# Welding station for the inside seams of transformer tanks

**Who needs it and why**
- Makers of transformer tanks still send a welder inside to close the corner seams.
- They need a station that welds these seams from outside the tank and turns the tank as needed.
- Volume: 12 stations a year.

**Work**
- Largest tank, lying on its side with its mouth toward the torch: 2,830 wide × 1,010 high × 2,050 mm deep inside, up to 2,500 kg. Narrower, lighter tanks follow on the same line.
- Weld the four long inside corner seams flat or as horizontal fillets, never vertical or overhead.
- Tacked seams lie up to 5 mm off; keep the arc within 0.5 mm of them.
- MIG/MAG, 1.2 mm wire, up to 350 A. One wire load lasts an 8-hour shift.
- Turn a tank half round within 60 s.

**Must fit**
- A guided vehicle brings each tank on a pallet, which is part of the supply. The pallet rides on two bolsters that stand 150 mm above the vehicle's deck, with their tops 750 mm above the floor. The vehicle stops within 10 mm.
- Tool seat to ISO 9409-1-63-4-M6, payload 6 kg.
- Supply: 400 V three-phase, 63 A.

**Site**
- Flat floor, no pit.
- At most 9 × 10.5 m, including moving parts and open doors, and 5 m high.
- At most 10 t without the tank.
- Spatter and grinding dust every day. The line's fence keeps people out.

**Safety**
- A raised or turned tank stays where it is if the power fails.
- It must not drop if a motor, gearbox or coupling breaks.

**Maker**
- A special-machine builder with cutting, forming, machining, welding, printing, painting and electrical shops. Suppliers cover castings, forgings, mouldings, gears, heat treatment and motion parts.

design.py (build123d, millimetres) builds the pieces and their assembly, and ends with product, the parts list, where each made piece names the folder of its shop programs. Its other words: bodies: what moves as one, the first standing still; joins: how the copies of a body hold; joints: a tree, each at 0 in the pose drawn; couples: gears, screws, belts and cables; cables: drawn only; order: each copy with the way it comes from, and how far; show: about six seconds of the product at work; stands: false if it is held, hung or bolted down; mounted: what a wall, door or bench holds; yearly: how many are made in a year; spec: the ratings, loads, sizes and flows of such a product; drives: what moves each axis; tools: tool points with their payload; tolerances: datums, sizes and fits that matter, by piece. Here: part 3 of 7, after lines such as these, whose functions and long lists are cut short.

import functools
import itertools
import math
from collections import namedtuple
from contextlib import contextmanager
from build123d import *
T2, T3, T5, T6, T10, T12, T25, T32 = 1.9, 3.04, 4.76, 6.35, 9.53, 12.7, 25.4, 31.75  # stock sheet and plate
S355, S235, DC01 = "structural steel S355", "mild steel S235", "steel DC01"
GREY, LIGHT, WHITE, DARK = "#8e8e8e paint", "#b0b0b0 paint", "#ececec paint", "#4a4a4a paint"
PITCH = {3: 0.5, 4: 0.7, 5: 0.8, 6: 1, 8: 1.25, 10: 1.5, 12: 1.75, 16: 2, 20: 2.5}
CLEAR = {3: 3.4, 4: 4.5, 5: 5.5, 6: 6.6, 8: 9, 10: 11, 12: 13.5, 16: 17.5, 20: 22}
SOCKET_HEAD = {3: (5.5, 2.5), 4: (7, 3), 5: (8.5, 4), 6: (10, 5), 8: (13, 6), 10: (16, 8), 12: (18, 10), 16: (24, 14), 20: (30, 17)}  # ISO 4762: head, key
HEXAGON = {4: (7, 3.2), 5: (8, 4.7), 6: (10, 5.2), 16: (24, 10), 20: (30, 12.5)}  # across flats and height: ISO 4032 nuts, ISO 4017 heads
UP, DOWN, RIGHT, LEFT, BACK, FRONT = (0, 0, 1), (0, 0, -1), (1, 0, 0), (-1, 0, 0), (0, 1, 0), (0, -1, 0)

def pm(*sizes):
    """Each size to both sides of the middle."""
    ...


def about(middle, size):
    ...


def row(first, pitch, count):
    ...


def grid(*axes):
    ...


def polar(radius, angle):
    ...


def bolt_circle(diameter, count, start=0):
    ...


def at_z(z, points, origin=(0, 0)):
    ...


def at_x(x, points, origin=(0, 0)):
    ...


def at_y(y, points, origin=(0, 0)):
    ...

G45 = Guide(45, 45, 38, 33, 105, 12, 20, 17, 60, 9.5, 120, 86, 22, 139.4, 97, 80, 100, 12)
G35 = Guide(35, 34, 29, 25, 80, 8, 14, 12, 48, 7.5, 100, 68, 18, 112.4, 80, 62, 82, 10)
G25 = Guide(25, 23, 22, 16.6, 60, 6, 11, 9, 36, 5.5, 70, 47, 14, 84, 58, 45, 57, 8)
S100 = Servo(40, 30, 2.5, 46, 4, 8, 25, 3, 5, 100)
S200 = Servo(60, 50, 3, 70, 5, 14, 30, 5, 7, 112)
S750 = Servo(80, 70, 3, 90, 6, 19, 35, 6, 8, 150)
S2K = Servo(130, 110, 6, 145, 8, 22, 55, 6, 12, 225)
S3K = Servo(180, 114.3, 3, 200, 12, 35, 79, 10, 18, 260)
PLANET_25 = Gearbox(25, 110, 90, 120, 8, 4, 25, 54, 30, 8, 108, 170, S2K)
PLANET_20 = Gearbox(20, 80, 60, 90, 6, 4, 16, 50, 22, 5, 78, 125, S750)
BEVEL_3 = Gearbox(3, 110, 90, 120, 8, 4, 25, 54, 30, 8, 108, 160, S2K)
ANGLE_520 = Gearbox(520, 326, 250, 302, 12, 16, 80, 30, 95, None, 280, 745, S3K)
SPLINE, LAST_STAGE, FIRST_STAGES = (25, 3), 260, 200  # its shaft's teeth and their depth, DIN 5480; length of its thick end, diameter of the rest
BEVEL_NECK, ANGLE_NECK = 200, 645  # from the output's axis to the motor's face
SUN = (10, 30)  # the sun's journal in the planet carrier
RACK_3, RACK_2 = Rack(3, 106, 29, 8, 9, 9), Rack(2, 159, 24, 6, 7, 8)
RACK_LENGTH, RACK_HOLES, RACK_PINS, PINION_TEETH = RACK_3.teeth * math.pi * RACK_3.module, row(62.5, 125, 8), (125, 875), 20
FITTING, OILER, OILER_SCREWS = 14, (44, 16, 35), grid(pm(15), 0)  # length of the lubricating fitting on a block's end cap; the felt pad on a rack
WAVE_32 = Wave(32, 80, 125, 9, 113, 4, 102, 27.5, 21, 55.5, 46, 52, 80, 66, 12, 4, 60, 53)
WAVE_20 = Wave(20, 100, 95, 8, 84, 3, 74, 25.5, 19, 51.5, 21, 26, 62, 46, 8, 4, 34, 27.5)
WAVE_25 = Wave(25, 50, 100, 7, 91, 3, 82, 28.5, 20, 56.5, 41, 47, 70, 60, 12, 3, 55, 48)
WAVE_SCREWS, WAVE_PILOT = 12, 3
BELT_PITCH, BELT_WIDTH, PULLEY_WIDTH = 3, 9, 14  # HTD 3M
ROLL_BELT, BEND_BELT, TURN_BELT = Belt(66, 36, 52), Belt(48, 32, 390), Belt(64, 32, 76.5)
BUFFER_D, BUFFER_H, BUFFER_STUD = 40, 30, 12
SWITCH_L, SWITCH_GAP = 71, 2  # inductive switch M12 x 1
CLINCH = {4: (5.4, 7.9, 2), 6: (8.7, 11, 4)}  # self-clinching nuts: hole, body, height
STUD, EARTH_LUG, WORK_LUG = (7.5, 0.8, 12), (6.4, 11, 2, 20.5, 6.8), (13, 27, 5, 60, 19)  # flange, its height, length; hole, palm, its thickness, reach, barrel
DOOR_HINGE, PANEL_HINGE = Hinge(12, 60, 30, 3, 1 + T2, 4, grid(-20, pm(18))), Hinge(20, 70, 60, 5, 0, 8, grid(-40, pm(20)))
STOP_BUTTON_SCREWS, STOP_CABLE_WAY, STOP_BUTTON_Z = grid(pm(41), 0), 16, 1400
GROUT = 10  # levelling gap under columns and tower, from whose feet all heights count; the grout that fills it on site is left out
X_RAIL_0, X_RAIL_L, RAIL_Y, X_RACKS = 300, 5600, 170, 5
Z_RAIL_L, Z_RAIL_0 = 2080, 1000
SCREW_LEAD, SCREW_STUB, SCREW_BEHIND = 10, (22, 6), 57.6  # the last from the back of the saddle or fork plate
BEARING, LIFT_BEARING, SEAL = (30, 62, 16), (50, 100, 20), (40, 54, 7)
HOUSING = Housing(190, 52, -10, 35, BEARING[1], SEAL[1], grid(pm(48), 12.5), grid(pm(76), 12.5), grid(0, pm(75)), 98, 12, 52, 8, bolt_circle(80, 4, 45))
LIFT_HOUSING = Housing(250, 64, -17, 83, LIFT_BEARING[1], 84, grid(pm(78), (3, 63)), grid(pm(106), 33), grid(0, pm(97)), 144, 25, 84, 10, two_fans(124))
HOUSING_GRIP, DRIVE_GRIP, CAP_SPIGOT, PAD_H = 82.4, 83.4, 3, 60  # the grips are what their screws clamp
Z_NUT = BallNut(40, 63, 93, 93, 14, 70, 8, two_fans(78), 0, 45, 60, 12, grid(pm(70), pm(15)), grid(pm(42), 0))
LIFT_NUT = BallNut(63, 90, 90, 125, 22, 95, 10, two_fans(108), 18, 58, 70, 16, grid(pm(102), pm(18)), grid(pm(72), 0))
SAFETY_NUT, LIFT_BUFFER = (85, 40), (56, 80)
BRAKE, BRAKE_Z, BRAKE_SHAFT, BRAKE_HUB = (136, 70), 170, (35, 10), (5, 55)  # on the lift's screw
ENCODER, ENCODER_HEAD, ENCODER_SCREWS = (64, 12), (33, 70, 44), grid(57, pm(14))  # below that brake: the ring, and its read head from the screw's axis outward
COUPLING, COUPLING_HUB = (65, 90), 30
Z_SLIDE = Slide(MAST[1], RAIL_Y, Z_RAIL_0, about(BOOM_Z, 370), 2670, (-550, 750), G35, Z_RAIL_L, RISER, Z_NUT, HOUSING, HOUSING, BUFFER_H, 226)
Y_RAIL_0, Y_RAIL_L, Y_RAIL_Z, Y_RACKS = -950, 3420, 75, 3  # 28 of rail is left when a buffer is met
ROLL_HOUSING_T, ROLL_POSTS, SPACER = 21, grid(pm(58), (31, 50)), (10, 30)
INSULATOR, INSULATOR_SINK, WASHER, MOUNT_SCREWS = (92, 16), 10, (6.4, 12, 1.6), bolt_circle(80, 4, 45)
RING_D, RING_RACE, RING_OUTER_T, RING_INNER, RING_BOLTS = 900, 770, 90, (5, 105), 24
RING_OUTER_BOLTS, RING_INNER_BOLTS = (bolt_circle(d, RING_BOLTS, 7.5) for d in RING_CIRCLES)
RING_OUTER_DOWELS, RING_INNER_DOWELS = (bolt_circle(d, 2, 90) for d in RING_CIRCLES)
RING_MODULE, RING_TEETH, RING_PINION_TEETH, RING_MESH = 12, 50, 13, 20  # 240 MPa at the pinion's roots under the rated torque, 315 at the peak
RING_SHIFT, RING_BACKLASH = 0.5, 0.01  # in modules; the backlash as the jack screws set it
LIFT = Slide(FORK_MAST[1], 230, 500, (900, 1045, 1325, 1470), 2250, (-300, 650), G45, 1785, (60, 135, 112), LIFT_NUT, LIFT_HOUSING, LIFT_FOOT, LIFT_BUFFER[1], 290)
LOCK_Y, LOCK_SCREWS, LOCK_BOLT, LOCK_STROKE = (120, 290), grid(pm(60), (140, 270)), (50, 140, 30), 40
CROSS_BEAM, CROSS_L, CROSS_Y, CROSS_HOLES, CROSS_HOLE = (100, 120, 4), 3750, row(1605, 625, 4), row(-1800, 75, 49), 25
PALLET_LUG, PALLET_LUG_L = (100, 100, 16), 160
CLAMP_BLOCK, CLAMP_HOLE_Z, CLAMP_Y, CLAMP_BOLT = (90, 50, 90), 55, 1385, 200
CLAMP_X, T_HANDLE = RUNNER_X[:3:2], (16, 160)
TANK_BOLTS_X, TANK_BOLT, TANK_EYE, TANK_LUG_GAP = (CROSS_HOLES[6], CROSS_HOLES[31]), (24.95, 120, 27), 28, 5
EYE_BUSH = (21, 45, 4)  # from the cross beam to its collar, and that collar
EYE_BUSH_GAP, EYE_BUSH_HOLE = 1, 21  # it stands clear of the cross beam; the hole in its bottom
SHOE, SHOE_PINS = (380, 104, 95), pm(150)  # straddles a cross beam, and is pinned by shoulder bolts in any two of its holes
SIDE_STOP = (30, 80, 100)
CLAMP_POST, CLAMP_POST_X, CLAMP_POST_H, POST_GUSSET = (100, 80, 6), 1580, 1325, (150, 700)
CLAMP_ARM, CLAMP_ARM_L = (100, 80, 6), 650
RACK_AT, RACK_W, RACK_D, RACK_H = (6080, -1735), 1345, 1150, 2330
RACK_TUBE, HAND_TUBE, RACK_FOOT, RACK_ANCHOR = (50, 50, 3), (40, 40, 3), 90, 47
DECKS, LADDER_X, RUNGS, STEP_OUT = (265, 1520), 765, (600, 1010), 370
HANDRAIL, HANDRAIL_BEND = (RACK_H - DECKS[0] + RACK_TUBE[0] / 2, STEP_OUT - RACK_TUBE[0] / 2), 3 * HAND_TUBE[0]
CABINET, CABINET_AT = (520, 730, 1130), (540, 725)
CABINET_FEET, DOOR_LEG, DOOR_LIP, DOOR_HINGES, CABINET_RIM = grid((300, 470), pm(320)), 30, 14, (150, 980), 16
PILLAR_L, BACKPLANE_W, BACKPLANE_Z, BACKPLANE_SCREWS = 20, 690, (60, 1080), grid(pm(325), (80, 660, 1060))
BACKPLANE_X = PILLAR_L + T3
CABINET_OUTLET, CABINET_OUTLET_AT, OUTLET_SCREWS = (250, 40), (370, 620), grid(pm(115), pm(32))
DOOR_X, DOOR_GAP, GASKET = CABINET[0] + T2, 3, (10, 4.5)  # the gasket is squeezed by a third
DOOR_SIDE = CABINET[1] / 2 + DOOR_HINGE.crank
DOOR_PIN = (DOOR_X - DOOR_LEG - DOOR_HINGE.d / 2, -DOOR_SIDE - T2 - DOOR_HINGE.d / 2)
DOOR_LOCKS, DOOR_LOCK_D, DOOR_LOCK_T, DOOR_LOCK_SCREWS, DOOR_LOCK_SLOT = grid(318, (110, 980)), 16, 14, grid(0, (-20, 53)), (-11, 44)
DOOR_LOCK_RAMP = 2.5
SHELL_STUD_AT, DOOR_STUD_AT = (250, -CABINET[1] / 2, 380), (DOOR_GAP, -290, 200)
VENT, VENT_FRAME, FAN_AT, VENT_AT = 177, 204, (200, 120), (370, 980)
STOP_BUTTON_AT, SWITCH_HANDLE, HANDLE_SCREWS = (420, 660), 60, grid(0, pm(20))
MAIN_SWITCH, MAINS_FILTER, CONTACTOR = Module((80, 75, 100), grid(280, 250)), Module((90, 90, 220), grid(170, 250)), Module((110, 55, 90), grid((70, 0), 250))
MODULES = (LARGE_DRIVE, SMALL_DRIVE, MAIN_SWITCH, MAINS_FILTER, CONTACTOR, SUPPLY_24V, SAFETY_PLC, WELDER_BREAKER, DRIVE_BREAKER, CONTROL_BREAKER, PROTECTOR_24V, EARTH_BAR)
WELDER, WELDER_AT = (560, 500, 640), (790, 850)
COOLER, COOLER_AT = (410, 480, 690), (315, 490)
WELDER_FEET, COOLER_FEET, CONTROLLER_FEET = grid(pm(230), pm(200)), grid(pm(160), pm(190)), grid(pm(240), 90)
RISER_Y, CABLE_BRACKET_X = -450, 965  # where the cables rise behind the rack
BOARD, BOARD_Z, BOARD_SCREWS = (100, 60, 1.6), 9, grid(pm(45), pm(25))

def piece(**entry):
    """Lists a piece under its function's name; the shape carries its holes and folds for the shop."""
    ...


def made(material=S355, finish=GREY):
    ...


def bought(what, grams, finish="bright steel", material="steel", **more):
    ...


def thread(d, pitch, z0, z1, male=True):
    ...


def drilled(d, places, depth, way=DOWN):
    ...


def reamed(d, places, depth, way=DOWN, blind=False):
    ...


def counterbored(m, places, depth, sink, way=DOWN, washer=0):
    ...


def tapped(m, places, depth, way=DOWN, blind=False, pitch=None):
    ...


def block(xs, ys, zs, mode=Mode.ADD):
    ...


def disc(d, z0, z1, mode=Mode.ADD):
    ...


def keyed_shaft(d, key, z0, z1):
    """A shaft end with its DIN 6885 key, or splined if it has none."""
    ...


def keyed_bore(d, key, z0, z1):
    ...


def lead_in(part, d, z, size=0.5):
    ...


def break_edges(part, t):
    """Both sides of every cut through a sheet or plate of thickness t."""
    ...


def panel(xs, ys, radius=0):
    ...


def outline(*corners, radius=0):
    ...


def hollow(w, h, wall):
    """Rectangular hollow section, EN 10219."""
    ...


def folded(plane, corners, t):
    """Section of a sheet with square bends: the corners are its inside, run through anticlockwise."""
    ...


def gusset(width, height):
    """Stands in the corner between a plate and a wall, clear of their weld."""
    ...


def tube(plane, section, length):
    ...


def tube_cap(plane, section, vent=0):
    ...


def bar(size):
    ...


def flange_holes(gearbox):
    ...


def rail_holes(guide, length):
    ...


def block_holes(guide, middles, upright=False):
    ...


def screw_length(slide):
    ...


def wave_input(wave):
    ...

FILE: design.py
@made()
def make_clamp_block():
    with BuildPart() as nut:
        add(bar(CLAMP_BLOCK))
        tapped(20, [(0, -CLAMP_BLOCK[1] / 2, CLAMP_HOLE_Z)], CLAMP_BLOCK[1], BACK)
    return nut.part


@made(S235, WHITE)
def make_clamp_shoe():
    length, width, leg = SHOE
    with BuildPart() as shoe:
        extrude(folded(Plane.YZ, [(width / 2, -leg), (width / 2, 0), (-width / 2, 0), (-width / 2, -leg)], T6), amount=length / 2, both=True)
        break_edges(shoe, T6)
        for y, way in zip(pm(width / 2), (FRONT, BACK)):
            drilled(CROSS_HOLE + 0.5, grid(SHOE_PINS, y, -CROSS_BEAM[1] / 2), T6, way)
    return shoe.part


@made("steel C45", "blackened steel")
def make_eye_bush():  # fills a hole of the tank round its bolt; each type of tank has its set
    (length, collar, t), bore, r = EYE_BUSH, CROSS_HOLE / 2, TANK_EYE / 2 - 0.05
    hole, bottom = EYE_BUSH_HOLE / 2, TANK_BOLT[1] - CROSS_BEAM[0]
    with BuildPart() as bush:
        revolve(Plane.XZ * outline((bore, EYE_BUSH_GAP), (r, EYE_BUSH_GAP), (r, length), (collar / 2, length), (collar / 2, length + t), (hole, length + t), (hole, bottom), (bore, bottom)))
        lead_in(bush, 2 * r, EYE_BUSH_GAP)
    return bush.part


@made(finish=WHITE)
def make_side_stop():
    return bar(SIDE_STOP)


@made()
def make_clamp_post():
    with BuildPart() as post:
        extrude(hollow(*CLAMP_POST), amount=CLAMP_POST_H)
        drilled(8, [(0, CLAMP_POST[1] / 2, 100)], CLAMP_POST[2], FRONT)  # vent
    return post.part


@made()
def make_post_gusset():
    return gusset(*POST_GUSSET)


@made()
def make_clamp_arm():
    return tube(Plane.YZ, CLAMP_ARM, CLAMP_ARM_L)


@made()
def make_clamp_arm_cap():
    return tube_cap(Plane.YZ, CLAMP_ARM)


# ================================================================ equipment rack and drive cabinet
SIDE = RACK_TUBE[0]


@made(S235, LIGHT)
def make_rack_post():
    return tube(Plane.XY, RACK_TUBE, RACK_H - T6 + GROUT)


@made(S235, LIGHT)
def make_rack_foot():
    with BuildPart() as foot:
        extrude(panel((-SIDE / 2 - 10, RACK_FOOT - SIDE / 2), about(0, SIDE + 20), 5), amount=T6)
        drilled(CLEAR[12], [(RACK_ANCHOR, 0, T6)], T6)  # for a floor bolt
    return foot.part


def rack_rail(plane, section, length):
    with BuildPart() as rail:
        extrude(plane * hollow(*section), amount=length)
        under = Vector(BACK if plane == Plane.XY else DOWN)
        drilled(5, [tuple(plane.z_dir * 60 + under * section[0] / 2)], section[2], tuple(-under))  # vent
    return rail.part


@made(S235, LIGHT)
def make_rack_long_rail():
    return rack_rail(Plane.YZ, RACK_TUBE, RACK_W - SIDE)


@made(S235, LIGHT)
def make_rack_side_rail():
    return rack_rail(Plane.ZX, RACK_TUBE, RACK_D - SIDE)


@made(S235, LIGHT)
def make_rack_front_rail():
    return rack_rail(Plane.YZ, RACK_TUBE, LADDER_X - SIDE)


@made(S235, LIGHT)
def make_ladder_post():
    return rack_rail(Plane.XY, RACK_TUBE, DECKS[1] - DECKS[0] - SIDE)


@made(S235, LIGHT)
def make_gate_post():
    return tube(Plane.XY, RACK_TUBE, RACK_H - DECKS[1])


@made(S235, LIGHT)
def make_rung():
    return rack_rail(Plane.YZ, HAND_TUBE, RACK_W - LADDER_X - SIDE)


@made(S235, LIGHT)
def make_step_rail():
    return rack_rail(Plane.YZ, HAND_TUBE, RACK_W - LADDER_X - HAND_TUBE[0])


@made(S235, LIGHT)
def make_handrail():
    height, reach = HANDRAIL
    with BuildPart() as rail:
        with BuildLine() as path:
            FilletPolyline((0, 0, 0), (0, 0, height), (0, reach, height), radius=HANDRAIL_BEND)
        sweep(hollow(*HAND_TUBE), path=path.line)
    return rail.part


@made(S235, LIGHT)
def make_handrail_link():
    return rack_rail(Plane.ZX, HAND_TUBE, STEP_OUT - (SIDE + HAND_TUBE[0]) / 2)


@made(S235)
def make_step_tread():
    with BuildPart() as tread:
        add(bar((RACK_W - LADDER_X, STEP_OUT - SIDE, T6)))
        break_edges(tread, T6)
    return tread.part


def deck_outline():
    with BuildSketch() as deck:
        add(panel((0, RACK_W), (0, RACK_D)))
        with Locations(*grid((0, RACK_W), (0, RACK_D)), (LADDER_X, 0)):
            Rectangle(SIDE + 12, SIDE + 12, mode=Mode.SUBTRACT)
    return deck.sketch


@made(S235)
def make_lower_deck():
    with BuildPart() as deck:
        extrude(deck_outline(), amount=T3)
        break_edges(deck, T3)
        drilled(CLEAR[8], at_z(T3, COOLER_FEET, COOLER_AT), T3)
        drilled(CLINCH[6][0], at_z(T3, CABINET_FEET, CABINET_AT), T3)
    return deck.part


@made(S235)
def make_upper_deck():
    with BuildPart() as deck:
        extrude(deck_outline(), amount=T5)
        break_edges(deck, T5)
        drilled(CLEAR[8], at_z(T5, WELDER_FEET, WELDER_AT), T5)
    return deck.part


@made(S235, LIGHT)
def make_cable_bracket():  # carries the rising cables
    with BuildPart() as bracket:
        with BuildSketch():
            add(panel(about(0, CABINET_OUTLET[0] + 30), (RACK_AT[1] + RACK_D + SIDE / 2 - RISER_Y, 45), 3))
            RectangleRounded(*CABINET_OUTLET, 10, mode=Mode.SUBTRACT)
        extrude(amount=T6)
        tapped(4, at_z(T6, OUTLET_SCREWS), T6)
    return bracket.part


def front_nut_holes():
    front = -CABINET[1] / 2
    return [hole for z in DOOR_HINGES for hole in at_y(front, DOOR_HINGE.screws, (DOOR_PIN[0], z))] + at_y(front, STOP_BUTTON_SCREWS, STOP_BUTTON_AT)


@made(DC01, LIGHT)
def make_cabinet_shell():
    depth, side, height = CABINET[0], CABINET[1] / 2, CABINET[2]
    with BuildPart() as shell:
        extrude(folded(Plane.XY, [(depth, side), (0, side), (0, -side), (depth, -side)], T2), amount=height)
        with BuildSketch(Plane.XZ.offset(-side)):
            with Locations(CABINET_OUTLET_AT):
                RectangleRounded(*CABINET_OUTLET, 10)
            with Locations(FAN_AT, VENT_AT):
                RectangleRounded(VENT, VENT, 3)
        extrude(amount=-T2, mode=Mode.SUBTRACT)
        drilled(CLINCH[4][0], front_nut_holes(), T2, FRONT)
        drilled(STOP_CABLE_WAY, at_y(-side, [STOP_BUTTON_AT]), T2, FRONT)
        drilled(CLEAR[6], at_x(0, BACKPLANE_SCREWS), T2, LEFT)
        drilled(CLINCH[4][0], at_y(side + T2, OUTLET_SCREWS, CABINET_OUTLET_AT), T2, FRONT)
        drilled(6, [SHELL_STUD_AT], T2, FRONT)
    return shell.part


def cabinet_plan():
    return panel((-T2, CABINET[0]), about(0, CABINET[1] + 2 * T2), 2)


@made(DC01, LIGHT)
def make_cabinet_floor():
    with BuildPart() as floor:
        extrude(cabinet_plan(), amount=T3)
        break_edges(floor, T3)
        drilled(CLEAR[6], at_z(T3, CABINET_FEET), T3)
    return floor.part


@made(DC01, LIGHT)
def make_cabinet_roof():
    with BuildPart() as roof:
        extrude(cabinet_plan(), amount=T2)
        break_edges(roof, T2)
    return roof.part


def door_opening(wider=0):
    return Plane.YZ * panel(pm(CABINET[1] / 2 - CABINET_RIM + wider), (CABINET_RIM - wider, CABINET[2] - CABINET_RIM + wider), 5 + wider)


@made(DC01, LIGHT)
def make_cabinet_rim():  # the gasket's seat
    with BuildPart() as rim:
        extrude(Plane.YZ * panel(about(0, CABINET[1] + 2 * T2), (-T2, CABINET[2] + T2)), amount=T2)
        extrude(door_opening(), amount=T2, mode=Mode.SUBTRACT)
    return rim.part


@bought("self-adhesive EPDM foam strip 10 x 4.5, 3650 long", 30, "black rubber", "foam")
def make_door_gasket():
    with BuildPart() as gasket:
        extrude(door_opening(3 + GASKET[0]), amount=-GASKET[1])
        extrude(door_opening(3), amount=-GASKET[1], mode=Mode.SUBTRACT)
    return gasket.part


@made(DC01, LIGHT)
def make_cabinet_door():
    with BuildPart() as door:
        extrude(folded(Plane.XY, [(-DOOR_LEG, -DOOR_SIDE), (DOOR_GAP, -DOOR_SIDE), (DOOR_GAP, DOOR_SIDE), (-DOOR_LIP, DOOR_SIDE)], T2), amount=CABINET[2])
        break_edges(door, T2)
        drilled(20, at_x(DOOR_GAP, MAIN_SWITCH.places), T2, RIGHT)
        drilled(CLEAR[4], at_x(DOOR_GAP, HANDLE_SCREWS, MAIN_SWITCH.places[0]), T2, RIGHT)
        for lock in DOOR_LOCKS:
            extrude(Plane.YZ.offset(DOOR_GAP) * Pos(*lock) * panel(pm(11), DOOR_LOCK_SLOT, 2), amount=T2, mode=Mode.SUBTRACT)
            drilled(CLINCH[4][0], at_x(DOOR_GAP, DOOR_LOCK_SCREWS, lock), T2, RIGHT)
        drilled(6, [DOOR_STUD_AT], T2, RIGHT)
    return door.part


def module_screws(module):
    return grid(0, pm(module.size[2] / 2 + 8))


def module_holes(x, *modules):
    return [hole for module in modules for place in module.places for hole in at_x(x, module_screws(module), place)]


@made("galvanised steel DX51D", "zinc steel")
def make_backplane():
    with BuildPart() as plate:
        extrude(Plane.YZ.offset(PILLAR_L) * panel(about(0, BACKPLANE_W), BACKPLANE_Z, 5), amount=T3)
        drilled(CLEAR[6], at_x(BACKPLANE_X, BACKPLANE_SCREWS), T3, LEFT)
        drilled(CLINCH[4][0], module_holes(BACKPLANE_X, *MODULES), T3, LEFT)
    return plate.part


@made("FR4", "green plastic")
def make_sensor_board():
    with BuildPart() as board:
        add(bar(BOARD))
        drilled(3.2, at_z(BOARD[2], BOARD_SCREWS), BOARD[2])
    return board.part


# ================================================================ bought: fasteners
@functools.cache
def make_screw(m, length):
    head, key = SOCKET_HEAD[m]
    with BuildPart() as screw:
        disc(head, 0, m)
        disc(m, -length, 0)
        with BuildSketch(Plane.XY.offset(m)):
            RegularPolygon(key / 2, 6, major_radius=False)
        extrude(amount=-0.55 * m, mode=Mode.SUBTRACT)
    return screw.part


def hexagon(flats, z0, z1):
    with BuildSketch(Plane.XY.offset(z0)) as sketch:
        RegularPolygon(flats / 2, 6, major_radius=False)
    extrude(sketch.sketch, amount=z1 - z0)


@functools.cache
def make_bolt(m, length):
    with BuildPart() as bolt:
        hexagon(HEXAGON[m][0], 0, HEXAGON[m][1])
        disc(m, -length, 0)
    return bolt.part


def nut(m, height=0):
    with BuildPart() as part:
        hexagon(HEXAGON[m][0], 0, height or HEXAGON[m][1])
        Hole(m / 2)
    return part.part


def ring(bore, d, height):
    with BuildPart() as part:
        disc(d, 0, height)
        Hole(bore / 2)
    return part.part


def dowel(d, length):
    with BuildPart() as pin:
        disc(d, 0, length)
        chamfer(pin.edges().filter_by(GeomType.CIRCLE), d / 10)
    return pin.part


def stop_nut(m, height):
    with BuildPart() as part:
        add(nut(m))
        add(ring(m, 0.85 * HEXAGON[m][0], height))
    return part.part


@piece(bought="ISO10511 M4")
def make_small_stop_nut():
    return stop_nut(4, 5)


@piece(bought="ISO7040 M5")
def make_stop_nut():
    return stop_nut(5, 6.2)


@piece(bought="ISO4032 M6")
def make_nut():
    return nut(6)


def clinch_nut(m):
    hole, body, height = CLINCH[m]
    with BuildPart() as part:
        disc(body, 0, height)
        disc(hole, -0.9, 0)
        Hole(m / 2)
    return part.part


@piece(bought="CLINCH M4")
def make_small_clinch_nut():
    return clinch_nut(4)


@piece(bought="CLINCH M6")
def make_clinch_nut():
    return clinch_nut(6)


@bought("hex lock nut M12x1, 15 across flats, 2.5 high", 2, "nickel", "brass", threads=[thread(12, 1, 0, 2.5, male=False)])
def make_switch_nut():
    with BuildPart() as part:
        hexagon(15, 0, 2.5)
        Hole(6)
    return part.part


@bought("weld stud M6 x 12, ISO 13918 PT, steel 4.8, copper plated", 3, "copper", threads=[thread(6, 1, *STUD[1:])])
def make_earth_stud():
    with BuildPart() as stud:
        disc(STUD[0], 0, STUD[1])
        disc(6, 0, STUD[2])
    return stud.part


@piece(bought="STUD M6x12")
def make_clinch_stud():
    with BuildPart() as stud:
        disc(6, 0, STUD[2])
    return stud.part


def cable_lug(hole, palm, t, reach, barrel):
    with BuildPart() as lug:
        extrude(panel((-palm / 2, 0.65 * reach), about(0, palm), palm / 3), amount=t)
        with Locations(Plane((0, 0, barrel / 2 + 0.2), z_dir=RIGHT)):
            disc(barrel, 0.55 * reach, reach)
        drilled(hole, [(0, 0, t)], t)
    return lug.part


@bought("bare ring terminal 10 mm2, M6", 4, "tin", "copper")
def make_earth_lug():
    return cable_lug(*EARTH_LUG)


@bought("bare ring terminal 95 mm2, M12", 55, "tin", "copper")
def make_work_lug():
    return cable_lug(*WORK_LUG)


@bought("welding earth clamp 600 A on a switchable magnet, 2 kN", 1100, "brass")
def make_work_clamp():
    with BuildPart() as clamp:
        extrude(panel(pm(50), pm(35), 8), amount=70)
        disc(30, 70, 85)
        block(pm(30), pm(6), (85, 105))  # switch
    return clamp.part


@bought("fitted shoulder bolt 25 x 120, thread M20, class 12.9", 600, "blackened steel", "alloy steel", threads=[thread(20, PITCH[20], -TANK_BOLT[1], -sum(TANK_BOLT[1:]))])
def make_tank_bolt():
    d, shoulder, threaded = TANK_BOLT
    with BuildPart() as bolt:
        disc(d, -shoulder, 0)
        disc(20, -shoulder - threaded, 0)
        disc(36, 0, 16)
        with BuildSketch(Plane.XY.offset(16)):
            RegularPolygon(6, 6, major_radius=False)
        extrude(amount=-10, mode=Mode.SUBTRACT)
    return bolt.part


def hinge_leaf(hinge, side, knuckles, crank=0):
    """The pin stands on z, and the leaf's back faces y."""
    r = hinge.d / 2
    with BuildPart() as leaf:
        block((side * (r + 1), side * hinge.leaf), (r - hinge.t, r + crank), about(0, hinge.height))
        for levels in knuckles:
            disc(hinge.d, *levels)
            block((0, side * hinge.leaf), (r - hinge.t, r), levels)
    return leaf.part


def fixed_leaf(hinge):
    with BuildPart() as leaf:
        add(hinge_leaf(hinge, -1, [about(z, hinge.height / 3) for z in pm(hinge.height / 3)], hinge.crank))
        disc(hinge.d / 2, *about(0, hinge.height))
        drilled(CLEAR[hinge.screw], at_y(hinge.d / 2 - hinge.t, hinge.screws), hinge.t + hinge.crank, BACK)
    return leaf.part


def swinging_leaf(hinge):
    with BuildPart() as leaf:
        add(hinge_leaf(hinge, 1, [about(0, hinge.height / 3 - 0.2)]))
        Hole(hinge.d / 4 + 0.05)
    return leaf.part


SMALL_HINGE, LARGE_HINGE = "cranked steel cabinet hinge 60 x 60, one leaf to weld", "steel hinge 70 x 120, pin 10, 80 kg, one leaf to weld"


@bought(SMALL_HINGE, 100, LIGHT)
def make_door_hinge():
    return fixed_leaf(DOOR_HINGE)


@bought(SMALL_HINGE, 50, LIGHT)
def make_door_hinge_wing():
    return swinging_leaf(DOOR_HINGE)


@bought(LARGE_HINGE, 270, GREY)
def make_panel_hinge():
    return fixed_leaf(PANEL_HINGE)


@bought(LARGE_HINGE, 180, GREY)
def make_panel_hinge_wing():
    return swinging_leaf(PANEL_HINGE)


DOOR_LOCK = "quarter-turn cabinet lock on a sealed plate, IP65, for an 8 mm square key"


@bought(DOOR_LOCK, 70, "zinc steel", "zinc")
def make_door_lock():
    with BuildPart() as case:
        extrude(Pos(0, 0, T2) * panel(pm(16), (-28, 61), 8), amount=4)
        disc(DOOR_LOCK_D + 5, -DOOR_LOCK_T, T2)
        Hole(DOOR_LOCK_D / 2 + 0.05)
        drilled(CLEAR[4], at_z(T2 + 4, DOOR_LOCK_SCREWS), 4)
    return case.part

@bought(DOOR_LOCK, 60, "zinc steel")
def make_door_lock_tongue():
    back = -DOOR_LOCK_T - 4
    with BuildPart() as tongue:
        disc(DOOR_LOCK_D, back, T2 + 6)
        disc(DOOR_LOCK_D + 3, T2 + 4.1, T2 + 6)
        block(pm(4), pm(4), (0, T2 + 14))
        block((-10, 43), pm(10), (back, -DOOR_LOCK_T - 0.1))
        block((33, 43), pm(10), (back, -DOOR_GAP - T2 - DOOR_LOCK_RAMP))
        with BuildSketch(Plane.YZ.offset(33)):  # ramps, which draw the door onto its gasket
            with Locations((0, -DOOR_GAP - T2 - DOOR_LOCK_RAMP / 2)):
                Trapezoid(20, DOOR_LOCK_RAMP, 20)
        extrude(amount=10)
    return tongue.part


PALLET_LOCK = "electric locking cylinder 24 V 40 W: motor, self-locking screw and wedge, stroke 40, holds 35 kN, with end switches"


@bought(PALLET_LOCK, 5500, DARK)
def make_pallet_lock():
    (width, length, height), foot = LOCK_BOLT, PALLET_LUG[2]
    with BuildPart() as case:
        extrude(panel(pm(45), LOCK_Y, 6), amount=80)
        extrude(panel(pm(75), LOCK_Y, 6), amount=15)
        block(about(0, width + 0.1), (0, LOCK_Y[0] + length), (foot - 0.05, foot + height + 0.05), Mode.SUBTRACT)
        drilled(CLEAR[12], at_z(15, LOCK_SCREWS), 15)
    return case.part


@bought(PALLET_LOCK, 1600)
def make_pallet_lock_wedge():
    (width, length, height), foot, nose = LOCK_BOLT, PALLET_LUG[2], LOCK_Y[0] - LOCK_STROKE
    with BuildPart() as wedge:
        extrude(Plane.YZ * Pos(nose, foot) * outline((0, 2), (8, 0), (length, 0), (length, height), (0, height)), amount=width / 2, both=True)
    return wedge.part


@bought("T-handle clamping screw M20 x 200", 900, "blackened steel", threads=[thread(20, PITCH[20], 0, -CLAMP_BOLT)])
def make_clamping_screw():
    with BuildPart() as screw:
        disc(20, -CLAMP_BOLT, 0)
        disc(30, 0, 36)
        with Locations(Plane((0, 0, 20), z_dir=RIGHT)):
            disc(T_HANDLE[0], *about(0, T_HANDLE[1]))
    return screw.part


@piece(bought="ISO4032 M20")
def make_large_nut():
    return nut(20, 18)


@piece(bought="ISO7089 M6")
def make_washer():
    return ring(*WASHER)


@piece(bought="ISO7089 M20")
def make_large_washer():
    return ring(21, 37, 3)


@piece(bought="ISO2338 16x40")
def make_dowel():
    return dowel(16, 40)


@piece(bought="ISO2338 6x16")
def make_small_dowel():
    return dowel(6, 16)


@piece(bought="ISO2338 6x30")
def make_rack_dowel():
    return dowel(6, 30)


@piece(bought="ISO4026 M3x5")
def make_set_screw():
    with BuildPart() as screw:
        disc(3, -5, 0)
        with BuildSketch():
            RegularPolygon(0.75, 6, major_radius=False)
        extrude(amount=-2, mode=Mode.SUBTRACT)
    return screw.part


@bought("shaft end washer 8.4 x 34 x 3", 20, "zinc steel")
def make_end_washer():
    return ring(8.4, 34, 3)


@bought("shaft end washer 5.3 x 22 x 3", 8, "zinc steel")
def make_small_end_washer():
    return ring(5.3, 22, 3)


@bought("shaft end washer 17 x 100 x 3", 180, "zinc steel")
def make_large_end_washer():
    return ring(17, 100, 3)


@bought("steel spacer sleeve 5.3 x 10 x 30", 13, "zinc steel")
def make_spacer():
    return ring(5.3, *SPACER)


@bought("hexagon standoff M6 x 20, tapped through, steel", 10, "zinc steel", threads=[thread(6, 1, 0, PILLAR_L, male=False)])
def make_pillar():
    return nut(6, PILLAR_L)


def anchor(plate, d=24, gap=GROUT):
    with BuildPart() as stud:
        disc(d, -gap, plate + 1.35 * d)
        disc(2 * d - 4, plate, plate + d / 6)
        hexagon(1.5 * d, plate + d / 6, plate + 1.05 * d)
    return stud.part


@bought("anchor bolt M24 with nut and washer, for 32 mm", 350, "zinc steel")
def make_column_anchor_bolt():
    return anchor(T32)


@bought("anchor bolt M24 with nut and washer, for 25 mm", 330, "zinc steel")
def make_tower_anchor_bolt():
    return anchor(T25)


@bought("anchor bolt M12 with nut and washer, for 6 mm", 40, "zinc steel")
def make_rack_anchor_bolt():
    return anchor(T6, 12, 0)


@bought("tube plug 50 x 50 x 3", 15, "grey plastic", "LDPE")
def make_post_plug():
    inside = SIDE - 2 * RACK_TUBE[2] + 0.08
    with BuildPart() as plug:
        extrude(panel(about(0, SIDE), about(0, SIDE), 2 * RACK_TUBE[2]), amount=4)
        extrude(panel(about(0, inside), about(0, inside), RACK_TUBE[2]), amount=-15)
    return plug.part


def buffer(d, height):
    with BuildPart() as part:
        disc(d, 0, height)
        fillet(part.edges().group_by(Axis.Z)[-1], 4)
        disc(8, -BUFFER_STUD, 0)
    return part.part


@bought("stop buffer 40 x 30, hard polyurethane, 92 Shore A, bonded to a steel plate with an M8 stud", 70, "black rubber", threads=[thread(8, 1.25, 0, -BUFFER_STUD)])
def make_buffer():
    return buffer(BUFFER_D, BUFFER_H)


@bought("stop buffer 56 x 80, hard polyurethane bonded to a steel plate with an M8 stud", 290, "black rubber", threads=[thread(8, 1.25, 0, -BUFFER_STUD)])
def make_lift_buffer():
    return buffer(*LIFT_BUFFER)


@bought("grease nipple DIN 71412 A M8", 6, "zinc steel", threads=[thread(8, 1.25, 0, -8)])
def make_grease_nipple():
    with BuildPart() as nipple:
        disc(8, -8, 0)
        hexagon(9, 0, 3)
        disc(6.5, 0, 10)
    return nipple.part


@bought("inductive proximity switch M12 x 1, 24 V PNP, 4 mm", 40, "nickel", "brass", threads=[thread(12, 1, 0, SWITCH_L - 3)])
def make_limit_switch():
    with BuildPart() as switch:
        disc(12, 0, SWITCH_L - 3)
        disc(9, 0, SWITCH_L)
    return switch.part


# ================================================================ bought: guides, racks and screws
GUIDE_45, GUIDE_35, GUIDE_25 = (f"profile rail and carriage {size}, flanged, {load} kN, with wipers, steel scrapers and lubricating fitting" for size, load in ((45, 77.6), (35, 49.5), (25, 26.5)))


def rail_section(guide, play=0.0):
    w, n, h = guide.width / 2 + play, guide.waist / 2 + play, guide.height
    side = [(w, 0), (w, 0.45 * h), (n, 0.58 * h), (n, 0.68 * h), (w, 0.8 * h), (w, h + play)]
    return Plane.YZ * outline(*side, *[(-y, z) for y, z in side[::-1]])


def rail(guide, length):
    with BuildPart() as part:
        extrude(rail_section(guide), amount=length)
        counterbored(guide.screw, grid(rail_holes(guide, length), 0, guide.height), guide.height, guide.sink)
    return part.part


def rail_block(guide, nipples=False):
    with BuildPart() as part:
        block(about(0, guide.steel), about(0, guide.body), (guide.gap, guide.top))
        block(about(0, guide.steel), about(0, guide.flange), (guide.top - guide.lip, guide.top))
        block(about(0, guide.length), about(0, guide.body - 2), (guide.gap, guide.top - 2))  # end caps with wipers
        block((0, guide.length / 2 + FITTING), pm(5), (guide.height + 2, guide.top - 3))
        if nipples:  # for a grease gun, from either side
            with Locations(Plane(((guide.length + FITTING) / 2, 0, guide.top - 10), z_dir=BACK)):
                disc(6.5, -16, 16)
        extrude(rail_section(guide, 0.05), amount=guide.length, both=True, mode=Mode.SUBTRACT)
        tapped(guide.thread, at_z(guide.top, block_holes(guide, [(0, 0)])), guide.lip)
    return part.part


@bought(GUIDE_35, 35300, "ground steel", "bearing steel")
def make_x_rail():
    return rail(G35, X_RAIL_L)


@bought(GUIDE_35, 13100, "ground steel", "bearing steel")
def make_z_rail():
    return rail(G35, Z_RAIL_L)


@bought(GUIDE_45, 18600, "ground steel", "bearing steel")
def make_lift_rail():
    return rail(G45, LIFT.rail)


@bought(GUIDE_45, 2790, "ground steel", "bearing steel")
def make_lift_rail_block():
    return rail_block(G45, nipples=True)


@bought(GUIDE_35, 1560, "ground steel", "bearing steel")
def make_rail_block():
    return rail_block(G35)


@bought(GUIDE_25, 10800, "ground steel", "bearing steel")
def make_y_rail():
    return rail(G25, Y_RAIL_L)


@bought(GUIDE_25, 590, "ground steel", "bearing steel")
def make_y_rail_block():
    return rail_block(G25)


def gear_outline(module, teeth, tip=1.0, root=1.25, backlash=0.04, shift=0.0):
    """Involute teeth of 20 degrees, the first on x; tip, root, backlash and profile shift in modules."""
    pitch_r, pressure = module * teeth / 2, math.radians(20)
    base_r, tip_r, root_r = pitch_r * math.cos(pressure), pitch_r + (tip + shift) * module, pitch_r - (root - shift) * module
    foot_r = max(base_r, root_r)

    def half(r):
        angle = math.acos(base_r / r)
        return math.degrees((math.pi / 2 - backlash + 2 * shift * math.tan(pressure)) / teeth + math.tan(pressure) - pressure - math.tan(angle) + angle)

    radii = [foot_r + (tip_r - foot_r) * share for share in (0, 0.04, 0.15, 0.35, 0.65, 1)]
    edges, step = [], 360 / teeth
    for middle in row(0, step, teeth):
        rising, falling = ([polar(r, middle + side * half(r)) for r in radii] for side in (-1, 1))
        gap = [polar(root_r, middle + half(foot_r)), polar(root_r, middle + step - half(foot_r))]
        gap = [falling[0], *gap, polar(foot_r, middle + step - half(foot_r))] if root_r < foot_r else gap
        edges += [Edge.make_spline([Vector(p) for p in rising]), Edge.make_line(rising[-1], falling[-1]), Edge.make_spline([Vector(p) for p in falling[::-1]])]
        edges += [Edge.make_line(a, b) for a, b in zip(gap, gap[1:])]
    return Face(Wire(edges))


def rack_pitch_line(rack):
    """From the row of screws."""
    return rack.size - rack.hole_back - rack.module


def toothed_rack(rack):
    m, line, pitch, flank = rack.module, rack_pitch_line(rack), math.pi * rack.module, math.tan(math.radians(20))
    teeth = [(x + side * (pitch / 4 - rise * flank), line + rise) for x in row(pitch / 2, pitch, rack.teeth) for side, rise in ((-1, -1.25 * m), (-1, m), (1, m), (1, -1.25 * m))]
    corners = [(0, -rack.hole_back), (0, line - 1.25 * m), *teeth, (RACK_LENGTH, line - 1.25 * m), (RACK_LENGTH, -rack.hole_back)]
    with BuildPart() as part:
        extrude(outline(*corners), amount=rack.size)
        counterbored(rack.screw, grid(RACK_HOLES, 0, rack.size), rack.size, rack.sink)
        reamed(6, grid(RACK_PINS, 0, rack.size), rack.size)
    return part.part


def pinion(module, teeth, gearbox, **form):
    with BuildPart() as part:
        extrude(gear_outline(module, teeth, **form), amount=gearbox.hub, dir=DOWN)
        keyed_bore(gearbox.shaft, gearbox.key, -gearbox.hub, 0)
    return part.part


RACK_SET_3, RACK_SET_2 = "rack and pinion set, module 3, hardened and ground", "rack and pinion set, module 2, hardened and ground"  # straight teeth


@bought(RACK_SET_3, 5700)
def make_x_rack():
    return toothed_rack(RACK_3)


@bought(RACK_SET_3, 540)
def make_x_pinion():
    return pinion(RACK_3.module, PINION_TEETH, PLANET_25)


@bought(RACK_SET_2, 4000)
def make_y_rack():
    return toothed_rack(RACK_2)


@bought(RACK_SET_2, 180)
def make_y_pinion():
    return pinion(RACK_2.module, PINION_TEETH, PLANET_20)


BALL_SCREW = "ball screw and nut 40 x 10, 52.9 kN, ends machined to order"
LIFT_SCREW = "ball screw and nut 63 x 10 with safety nut, 106 kN, 214 kN static, ends machined to order"
JOURNAL_THREAD, LIFT_THREAD, CIRCLIP = row(HOUSING.high - CAP_SPIGOT, 23, 2), row(LIFT_HOUSING.high - CAP_SPIGOT, 28, 2), (28.6, 1.5)


def ball_screw(slide, journal, journal_end):
    length = screw_length(slide)
    groove = -length - BEARING[2]
    with BuildPart() as screw:
        disc(slide.nut.bore, 2 - slide.foot.low - length, 0)
        disc(SEAL[0], -length, 0)  # plain where the seals run
        disc(BEARING[0], groove, 0)
        disc(journal, 0, journal_end)
        disc(CIRCLIP[0], groove - 5, groove)
        disc(BEARING[0], groove - 5, groove - CIRCLIP[1] - 0.1)
        disc(SCREW_STUB[0], 0, slide.end)
        keyed_shaft(*SCREW_STUB, slide.end - COUPLING_HUB, slide.end)
    return screw.part


@bought(BALL_SCREW, 14500, material="bearing steel", threads=[thread(BEARING[0], 1.5, *JOURNAL_THREAD)])
def make_z_ball_screw():
    return ball_screw(Z_SLIDE, BEARING[0], JOURNAL_THREAD[1])


@bought(LIFT_SCREW, 30000, material="bearing steel", threads=[thread(LIFT_BEARING[0], 1.5, *LIFT_THREAD)])
def make_lift_ball_screw():
    with BuildPart() as screw:
        add(ball_screw(LIFT, LIFT_BEARING[0], LIFT_THREAD[1]))
        disc(BRAKE_SHAFT[0], 0, BRAKE_Z + BRAKE_HUB[1])
        keyed_shaft(*BRAKE_SHAFT, *(BRAKE_Z + z for z in BRAKE_HUB))
    return screw.part


def flanged_nut(size, t, d, length, play):
    with BuildPart() as part:
        with BuildSketch():
            Circle(size.flange / 2)
            Rectangle(size.flats, size.flange + 1, mode=Mode.INTERSECT)
        extrude(amount=-t)
        disc(d, 0, length - t)
        Hole(size.bore / 2 + play)
        drilled(CLEAR[size.screw], at_z(0, size.screws), t)
    return part.part


@bought(BALL_SCREW, 1470, "grey steel", "bearing steel")
def make_ball_nut():
    return flanged_nut(Z_NUT, Z_NUT.t, Z_NUT.d - 0.02, Z_NUT.length, 0.03)


@bought(LIFT_SCREW, 2900, "grey steel", "bearing steel")
def make_lift_ball_nut():
    return flanged_nut(LIFT_NUT, LIFT_NUT.t, LIFT_NUT.d - 0.02, LIFT_NUT.length, 0.03)


@bought(LIFT_SCREW, 1400, "grey steel", "alloy steel")
def make_safety_nut():  # its solid thread runs clear in the ball track, and takes the load either way if the balls are lost
    return flanged_nut(LIFT_NUT, LIFT_NUT.catch, *SAFETY_NUT, 0.5)


SCREW_ENCODER = "magnetic ring encoder, 24 V 2 W, two channels, IP67: ring 64 with keyed bore 35, and read head"


@bought(SCREW_ENCODER, 200, "grey steel")
def make_screw_encoder_ring():  # its keyway lets it pass the key of the brake's hub
    with BuildPart() as wheel:
        disc(ENCODER[0], 0, ENCODER[1])
        keyed_bore(*BRAKE_SHAFT, 0, ENCODER[1])
    return wheel.part


@bought(SCREW_ENCODER, 50, DARK, "aluminium")
def make_screw_encoder_head():
    near, far, width = ENCODER_HEAD
    with BuildPart() as head:
        block((near, far), about(0, width), (0, ENCODER[1]))
        drilled(CLEAR[4], at_z(ENCODER[1], ENCODER_SCREWS), ENCODER[1])
    return head.part


SCREW_BRAKE = "spring-applied twin-disc safety brake, 120 N m, released by 24 V 60 W, keyed hub 35"


@bought(SCREW_BRAKE, 6000, "blackened steel")
def make_screw_brake():
    with BuildPart() as case:
        disc(BRAKE[0], 0, BRAKE[1])
        chamfer(case.edges().group_by(Axis.Z)[-1], 2)
        disc(BEVEL_3.pilot - 0.02, -5, 0)
        disc(70.2, BRAKE_HUB[0] - 0.1, BRAKE_HUB[1] + 0.1, Mode.SUBTRACT)
        Hole(25)
        tapped(BEVEL_3.screw, at_z(0, flange_holes(BEVEL_3)), 16, UP, blind=True)
    return case.part


@bought(SCREW_BRAKE, 1000)
def make_screw_brake_hub():
    with BuildPart() as hub:
        disc(70, *BRAKE_HUB)
        keyed_bore(*BRAKE_SHAFT, *BRAKE_HUB)
    return hub.part


THRUST_BEARING, FLOATING_BEARING = "angular contact ball bearing 7206 B-2RS, sealed and greased for life, 30 x 62 x 16", "cylindrical roller bearing NU206, 30 x 62 x 16"
# Two in tandem carry each way, 104 kN and 208 kN static: 3,900 hours of lifting under the 34 kN of payload, pallet and forks.
SUPPORT_BEARING = "60 degree screw support ball bearing, sealed and greased for life, 64 kN, 50 x 100 x 20"


@bought(SUPPORT_BEARING, 280, material="bearing steel")
def make_lift_bearing_inner():
    return ring(LIFT_BEARING[0], 72, LIFT_BEARING[2])


@bought(SUPPORT_BEARING, 490, material="bearing steel")
def make_lift_bearing_outer():
    return ring(72.1, *LIFT_BEARING[1:])


@bought("radial shaft seal 40 x 54 x 7, NBR, with dust lip", 12, "black rubber", "rubber NBR")
def make_shaft_seal():
    return ring(SEAL[0], SEAL[1] + 0.08, SEAL[2])


@bought("sealing end cover 52 x 7, NBR on steel", 15, "black rubber", "rubber NBR")
def make_end_cover():
    with BuildPart() as cover:
        disc(HOUSING.cap_bore + 0.08, -SEAL[2], 0)
    return cover.part


@bought(THRUST_BEARING, 70, material="bearing steel")
def make_thrust_bearing_inner():
    return ring(BEARING[0], 41, BEARING[2])


@bought(THRUST_BEARING, 130, material="bearing steel")
def make_thrust_bearing_outer():
    return ring(41.1, *BEARING[1:])


@bought(FLOATING_BEARING, 70, material="bearing steel")
def make_floating_bearing_inner():
    return ring(BEARING[0], 37.5, BEARING[2])


@bought(FLOATING_BEARING, 130, material="bearing steel")
def make_floating_bearing_outer():
    return ring(37.6, *BEARING[1:])


def lock_nut(bore, d, height):
    with BuildPart() as part:
        disc(d, 1, height)
        disc(d - 6, 0, 1)
        Hole(bore / 2)
        with PolarLocations(d / 2, 4):
            Box(4, 5, 2 * height, mode=Mode.SUBTRACT)
    return part.part


@bought("slotted precision lock nut M30 x 1.5, 45 x 20, with locking pins", 130, "blackened steel", threads=[thread(BEARING[0], 1.5, 0, 20, male=False)])
def make_lock_nut():
    return lock_nut(BEARING[0], 45, 20)


@bought("slotted precision lock nut M50 x 1.5, 75 x 25, with locking pins", 450, "blackened steel", threads=[thread(LIFT_BEARING[0], 1.5, 0, 25, male=False)])
def make_lift_lock_nut():
    return lock_nut(LIFT_BEARING[0], 75, 25)


@bought("external circlip DIN 471 30 x 1.5", 3, "blackened steel", "spring steel", flexible=True)
def make_circlip():
    with BuildPart() as clip:
        add(ring(CIRCLIP[0], 36, CIRCLIP[1]))
        block((0, 20), pm(1.5), (0, CIRCLIP[1]), Mode.SUBTRACT)
    return clip.part


@bought("backlash-free jaw coupling 65 x 90, keyed clamping hubs, bores 22 and 25, 160 N m", 700, "black anodised aluminium", "aluminium")
def make_coupling():
    d, length = COUPLING
    with BuildPart() as part:
        disc(d, 0, 35)
        disc(d - 4, 35, length - 35)
        disc(d, length - 35, length)
        keyed_bore(*SCREW_STUB, 0, COUPLING_HUB)
        keyed_bore(BEVEL_3.shaft, BEVEL_3.key, length - COUPLING_HUB, length)
    return part.part


SLEWING_RING = "sealed slewing ring bearing 900 with hardened and ground internal gear, module 12, 50 teeth, 100 wide"


@bought(SLEWING_RING, 105000, "blackened steel", "alloy steel")
def make_slewing_outer_ring():
    with BuildPart() as part:
        add(ring(RING_RACE + 0.2, RING_D, RING_OUTER_T))
        tapped(20, at_z(0, RING_OUTER_BOLTS), 40, UP, blind=True)
        reamed(16, at_z(0, RING_OUTER_DOWELS), 24, UP, blind=True)
        with Locations(*[Plane((0, 0, RING_OUTER_T / 2), z_dir=way) for way in (LEFT, RIGHT)]):  # the race's grease nipples
            disc(8, RING_D / 2 - 1, RING_D / 2 + 12)
    return part.part


@bought(SLEWING_RING, 118000, "blackened steel", "alloy steel")
def make_slewing_inner_ring():
    height = RING_INNER[1] - RING_INNER[0]
    with BuildPart() as part:
        disc(RING_RACE, 0, height)
        extrude(Rot(0, 0, RING_MESH) * gear_outline(RING_MODULE, RING_TEETH, 1.25, 0.8, -RING_BACKLASH / 2, RING_SHIFT), amount=height, dir=UP, mode=Mode.SUBTRACT)
        counterbored(20, at_z(0, RING_INNER_BOLTS), height, 22, UP)
        reamed(16, at_z(height, RING_INNER_DOWELS), 24, blind=True)
    return part.part


@bought("slewing pinion, module 12, 13 teeth, 95 wide, case-hardened and ground, splined bore", 11500, material="alloy steel")
def make_slewing_pinion():
    return pinion(RING_MODULE, RING_PINION_TEETH, ANGLE_520, tip=0.9, backlash=RING_BACKLASH / 2, shift=RING_SHIFT)


# ================================================================ bought: servos and gearboxes (the flange's face on z = 0, the shaft below)
def servo_socket(servo):
    """Where the hybrid cable plugs in."""
    return 0, 0.7 * servo.square, 0.68 * servo.length


def servo_case(servo):
    holes, cap = bolt_circle(servo.circle, 4, 45), 0.8 * servo.length
    with BuildPart() as case:
        with BuildSketch() as flange:
            Rectangle(servo.square, servo.square)
            chamfer(flange.vertices(), servo.square / 25)
        extrude(amount=cap)
        relief = holes[0][0] - SOCKET_HEAD[servo.screw][0] / 2 - 1.5
        with BuildSketch(Plane.XY.offset(servo.flange)):  # ways for the screws and their driver
            with PolarLocations(0, 4):
                add(panel((relief, servo.square), (relief, servo.square), servo.screw))
        extrude(amount=cap, mode=Mode.SUBTRACT)
        disc(0.8 * servo.square, cap, servo.length)  # encoder, behind the brake
        chamfer(case.edges().group_by(Axis.Z)[-1], servo.square / 20)
        disc(servo.pilot - 0.02, -servo.spigot, 0)
        with Locations(Plane(servo_socket(servo), z_dir=FRONT)):
            disc(0.25 * servo.square, 0, 0.25 * servo.square)
        disc(servo.shaft + 0.1, -servo.spigot, cap, Mode.SUBTRACT)
        disc(0.5 * servo.square + 1, servo.flange + 4, 0.55 * servo.length + 1, Mode.SUBTRACT)
        drilled(CLEAR[servo.screw], at_z(servo.flange, holes), servo.flange)
    return case.part


def servo_rotor(servo):
    with BuildPart() as rotor:
        disc(servo.shaft, -servo.reach, 0.8 * servo.length - 0.1)
        keyed_shaft(servo.shaft, servo.key, -servo.reach, -servo.spigot)
        disc(0.5 * servo.square, servo.flange + 5, 0.55 * servo.length)
    return rotor.part


SERVO = "AC servo motor {}, {} rpm, with 24 V brake and absolute encoder"
SERVO_100, SERVO_200, SERVO_750, SERVO_2K = (SERVO.format(rating, 3000) for rating in ("100 W 0.32 N m", "200 W 0.64 N m", "750 W 2.4 N m", "2 kW 6.4 N m"))
SERVO_3K = SERVO.format("3 kW 19.1 N m", 1500)


@bought(SERVO_100, 520, DARK, "aluminium")
def make_hand_servo():
    return servo_case(S100)


@bought(SERVO_100, 130)
def make_hand_servo_rotor():
    return servo_rotor(S100)


@bought(SERVO_200, 1000, DARK, "aluminium")
def make_wrist_servo():
    return servo_case(S200)


@bought(SERVO_200, 300)
def make_wrist_servo_rotor():
    return servo_rotor(S200)


@bought(SERVO_750, 2400, DARK, "aluminium")
def make_boom_servo():
    return servo_case(S750)


@bought(SERVO_750, 800)
def make_boom_servo_rotor():
    return servo_rotor(S750)


@bought(SERVO_2K, 7000, "#6a6a6a paint", "aluminium")
def make_main_servo():
    with BuildPart() as case:
        add(servo_case(S2K))
        with Locations(Plane((0, 0, 0.89 * S2K.length), z_dir=BACK)):  # the encoder's service socket, capped
            disc(24, 0.3 * S2K.square, 0.65 * S2K.square)
    return case.part


@bought(SERVO_2K, 2600)
def make_main_servo_rotor():
    return servo_rotor(S2K)


@bought(SERVO_3K, 13500, "#6a6a6a paint", "aluminium")
def make_positioner_servo():
    side = Plane.YZ.offset(S3K.square / 2)
    with BuildPart() as case:
        add(servo_case(S3K))
        extrude(side * panel(pm(52), (88, 202), 10), amount=50)  # terminal box, and its lid
        extrude(side.offset(50) * panel(pm(55), (85, 205), 13), amount=15)
    return case.part


@bought(SERVO_3K, 5500)
def make_positioner_servo_rotor():
    return servo_rotor(S3K)


def motor_face(gearbox, neck=0):
    """In line behind the gearbox, or on a neck along y."""
    return Pos(0, neck, gearbox.length) * (Rot(-90, 0, 180) if neck else Location())


def input_length(gearbox, neck):
    return neck - gearbox.shaft / 2 - 1 if neck else gearbox.servo.reach + 25


def output_length(gearbox, neck):
    return gearbox.length + 20 if neck else gearbox.length - input_length(gearbox, 0) - 1


def gearbox_case(gearbox, neck=0):
    servo, head = gearbox.servo, min(gearbox.body, FIRST_STAGES) + 10
    with BuildPart() as case:
        if gearbox.count == 4:
            extrude(panel(about(0, gearbox.flange), about(0, gearbox.flange), 5), amount=3 * gearbox.screw)
        else:
            disc(gearbox.flange, 0, 3 * gearbox.screw)
        disc(gearbox.body, 0, min(gearbox.length, LAST_STAGE))
        disc(head - 10, 0, gearbox.length)
        disc(gearbox.pilot - 0.02, -18, 0)
        if neck:
            block(about(0, head), about(0, head), about(gearbox.length, head))
        adapter = panel(about(0, servo.square), about(0, servo.square), servo.square / 15)
        extrude(motor_face(gearbox, neck) * adapter, amount=-4 * servo.screw)
        with Locations(motor_face(gearbox, neck)):
            if neck:
                disc(0.75 * servo.square, -neck, 0)
            disc(servo.pilot, -servo.spigot - 1, 0, Mode.SUBTRACT)
            disc(servo.shaft + 16.1, -servo.reach - 5.1, 0, Mode.SUBTRACT)
            disc(servo.shaft + 0.1, -input_length(gearbox, neck) - 2, 0, Mode.SUBTRACT)
        disc(gearbox.shaft + 10.1, -18, 10, Mode.SUBTRACT)
        disc(0.6 * gearbox.body + 0.2, 9.9, 50.1, Mode.SUBTRACT)
        disc(gearbox.shaft + 0.1, 0, output_length(gearbox, neck) + 0.1, Mode.SUBTRACT)
        if gearbox.count == 4:
            tapped(gearbox.screw, at_z(0, flange_holes(gearbox)), 2.2 * gearbox.screw, UP, blind=True)
        else:
            drilled(CLEAR[gearbox.screw], at_z(0, flange_holes(gearbox)), 3 * gearbox.screw, UP)
        holes = [tuple((motor_face(gearbox, neck) * Pos(*p)).position) for p in bolt_circle(servo.circle, 4, 45)]
        tapped(servo.screw, holes, 2.5 * servo.screw, FRONT if neck else DOWN, blind=True)
    return case.part


def gearbox_input(gearbox, neck=0):
    servo = gearbox.servo
    with BuildPart() as hub:
        disc(servo.shaft + 16, -servo.reach - 5, -servo.spigot - 2)
        disc(servo.shaft, -input_length(gearbox, neck), -servo.reach)
        if not neck:
            disc(SUN[0], -input_length(gearbox, 0) - SUN[1], -servo.reach)
        keyed_bore(servo.shaft, servo.key, -servo.reach, 0)
    return hub.part


def gearbox_output(gearbox, neck=0, screw=8):
    end = 0.5 - gearbox.shoulder - gearbox.hub
    with BuildPart() as shaft:
        disc(gearbox.shaft + 10, -gearbox.shoulder, 10)
        disc(0.6 * gearbox.body, 10, 50)  # planet carrier or crown wheel
        disc(gearbox.shaft, 0, output_length(gearbox, neck))
        if not neck:
            disc(SUN[0] + 0.1, output_length(gearbox, 0) - SUN[1], gearbox.length, Mode.SUBTRACT)
        keyed_shaft(gearbox.shaft, gearbox.key, end, -gearbox.shoulder)
        tapped(screw, [(0, 0, end)], 2.5 * screw, UP, blind=True)
    return shaft.part


GEARBOX_25, GEARBOX_20 = "planetary gearbox 110, 25 to 1, 230 N m", "planetary gearbox 80, 20 to 1, 80 N m"
GEARBOX_3, GEARBOX_520 = "spiral bevel gearbox 110, 3 to 1, 90 N m", "right-angle planetary gearbox 280, 520 to 1, 9000 N m, 12000 peak, splined shaft"


@bought(GEARBOX_25, 6000, WHITE)
def make_main_gearbox():
    return gearbox_case(PLANET_25)


@bought(GEARBOX_25, 400)
def make_main_gearbox_input():
    return gearbox_input(PLANET_25)


@bought(GEARBOX_25, 1700)
def make_main_gearbox_output():
    return gearbox_output(PLANET_25)


@bought(GEARBOX_20, 2200, WHITE)
def make_boom_gearbox():
    return gearbox_case(PLANET_20)


@bought(GEARBOX_20, 220)
def make_boom_gearbox_input():
    return gearbox_input(PLANET_20)


@bought(GEARBOX_20, 750)
def make_boom_gearbox_output():
    return gearbox_output(PLANET_20, screw=5)


@bought(GEARBOX_3, 9000, DARK)
def make_bevel_gearbox():
    return gearbox_case(BEVEL_3, BEVEL_NECK)


@bought(GEARBOX_3, 700)
def make_bevel_gearbox_input():
    return gearbox_input(BEVEL_3, BEVEL_NECK)


@bought(GEARBOX_3, 2000)
def make_bevel_gearbox_output():
    return gearbox_output(BEVEL_3, BEVEL_NECK)


@bought(GEARBOX_520, 95000, GREY, "cast iron")
def make_positioner_gearbox():
    return gearbox_case(ANGLE_520, ANGLE_NECK)


@bought(GEARBOX_520, 4300)
def make_positioner_gearbox_input():
    return gearbox_input(ANGLE_520, ANGLE_NECK)


@bought(GEARBOX_520, 22000)
def make_positioner_gearbox_output():
    return gearbox_output(ANGLE_520, ANGLE_NECK, screw=16)


# ================================================================ bought: the wrist's reducers, pulleys and belts
def wave_housing(wave):
    with BuildPart() as case:
        disc(wave.body - 0.02, -wave.depth, wave.out - WAVE_PILOT - 1)
        chamfer(case.edges().filter_by(GeomType.CIRCLE), 0.8)
        disc(wave.flange, 0, wave.lip)
        disc(wave.face + 0.2, 2, wave.out, Mode.SUBTRACT)  # crossed rollers and lip seal
        Hole(wave.shaft / 2 + 0.1)
        drilled(CLEAR[wave.screw], at_z(wave.lip, bolt_circle(wave.circle, WAVE_SCREWS)), wave.lip)
    return case.part


def wave_output(wave):
    with BuildPart() as output:
        disc(wave.face - 0.02, 2.1, wave.out)
        chamfer(output.edges().filter_by(GeomType.CIRCLE), 0.5)
        Hole(wave.shaft / 2 + 0.1)
        tapped(wave.out_screw, at_z(wave.out, bolt_circle(wave.out_circle, wave.out_count)), 1.5 * wave.out_screw, blind=True)
    return output.part


def wave_shaft(wave):
    low = wave_input(wave)
    with BuildPart() as shaft:
        disc(wave.shaft, low, wave.out + 1)
        disc(wave.hub, low, -wave.depth - 0.4)
        Hole(wave.bore / 2)
        tapped(3, at_z(low, bolt_circle(wave.in_circle, 6)), 5, UP)
    return shaft.part


REDUCER = "hollow-shaft strain wave reducer with output pilot, size {0.size}, {0.ratio} to 1, {1} N m, bore {0.bore}"
REDUCER_32, REDUCER_20, REDUCER_25 = "large-bore " + REDUCER.format(WAVE_32, 67), REDUCER.format(WAVE_20, 40), "large-bore " + REDUCER.format(WAVE_25, 22)


@bought(REDUCER_32, 1580, "grey steel", "alloy steel")
def make_roll_reducer():
    return wave_housing(WAVE_32)


@bought(REDUCER_32, 390, material="bearing steel")
def make_roll_reducer_output():
    return wave_output(WAVE_32)


@bought(REDUCER_32, 230, material="alloy steel")
def make_roll_reducer_input():
    return wave_shaft(WAVE_32)


@bought(REDUCER_20, 938, "grey steel", "alloy steel")
def make_bend_reducer():
    return wave_housing(WAVE_20)


@bought(REDUCER_20, 276, material="bearing steel")
def make_bend_reducer_output():
    return wave_output(WAVE_20)


@bought(REDUCER_20, 120, material="alloy steel")
def make_bend_reducer_input():
    return wave_shaft(WAVE_20)


@bought(REDUCER_25, 860, "grey steel", "alloy steel")
def make_turn_reducer():
    return wave_housing(WAVE_25)


@bought(REDUCER_25, 260, material="bearing steel")
def make_turn_reducer_output():
    return wave_output(WAVE_25)


@bought(REDUCER_25, 180, material="alloy steel")
def make_turn_reducer_input():
    return wave_shaft(WAVE_25)


def pulley_radius(teeth):
    return teeth * BELT_PITCH / (2 * math.pi) - 0.38


def pulley(teeth, flanged=True):
    r = pulley_radius(teeth)
    with BuildPart() as wheel:
        with BuildSketch():
            Circle(r)
            with PolarLocations(r - 0.3, teeth):
                Circle(0.9, mode=Mode.SUBTRACT)
        extrude(amount=-PULLEY_WIDTH)
        if flanged:
            disc(2 * r + 5, -1.5, 0)
            disc(2 * r + 5, -PULLEY_WIDTH, 1.5 - PULLEY_WIDTH)
    return wheel.part


def wave_pulley(wave, belt):
    with BuildPart() as wheel:
        add(pulley(belt.wheel))
        add(ring(wave.hub, wave.hub + 6, 2))  # pilot on the hollow shaft
        Hole(wave.bore / 2)
        disc(wave.in_circle + 6, -PULLEY_WIDTH, 2 - PULLEY_WIDTH, Mode.SUBTRACT)
        drilled(CLEAR[3], at_z(0, bolt_circle(wave.in_circle, 6)), PULLEY_WIDTH)
    return wheel.part


def motor_pulley(belt, servo, flanged=False):
    with BuildPart() as wheel:
        add(pulley(belt.teeth, flanged))
        keyed_bore(servo.shaft, servo.key, -PULLEY_WIDTH, 0)
        tapped(3, [(-pulley_radius(belt.teeth), 0, -PULLEY_WIDTH / 2)], pulley_radius(belt.teeth) - servo.shaft / 2 + 0.5, RIGHT)
    return wheel.part


def belt_loop(belt):
    large, small = pulley_radius(belt.wheel), pulley_radius(belt.teeth)
    lean = math.degrees(math.asin((large - small) / belt.centres))
    faces = []
    for back in (1.2, 0):  # the belt's back; its teeth lie in the pulleys' grooves
        (ax, ay), (bx, by) = polar(large + back, lean), polar(small + back, lean)
        by += belt.centres
        with BuildSketch() as face:
            with BuildLine():
                ThreePointArc((-ax, ay), (0, -large - back), (ax, ay))
                Line((ax, ay), (bx, by))
                ThreePointArc((bx, by), (0, belt.centres + small + back), (-bx, by))
                Line((-bx, by), (-ax, ay))
            make_face()
        faces.append(face.sketch)
    with BuildPart() as loop:
        extrude(faces[0] - faces[1], amount=BELT_WIDTH / 2, both=True)
    return loop.part


@bought("timing pulley HTD 3M, 66 teeth, 9 mm belt, bore 46, six holes", 50, "aluminium", "aluminium")
def make_roll_pulley():
    return wave_pulley(WAVE_32, ROLL_BELT)


@bought("timing pulley HTD 3M, 48 teeth, 9 mm belt, bore 21, six holes", 45, "aluminium", "aluminium")
def make_bend_pulley():
    return wave_pulley(WAVE_20, BEND_BELT)
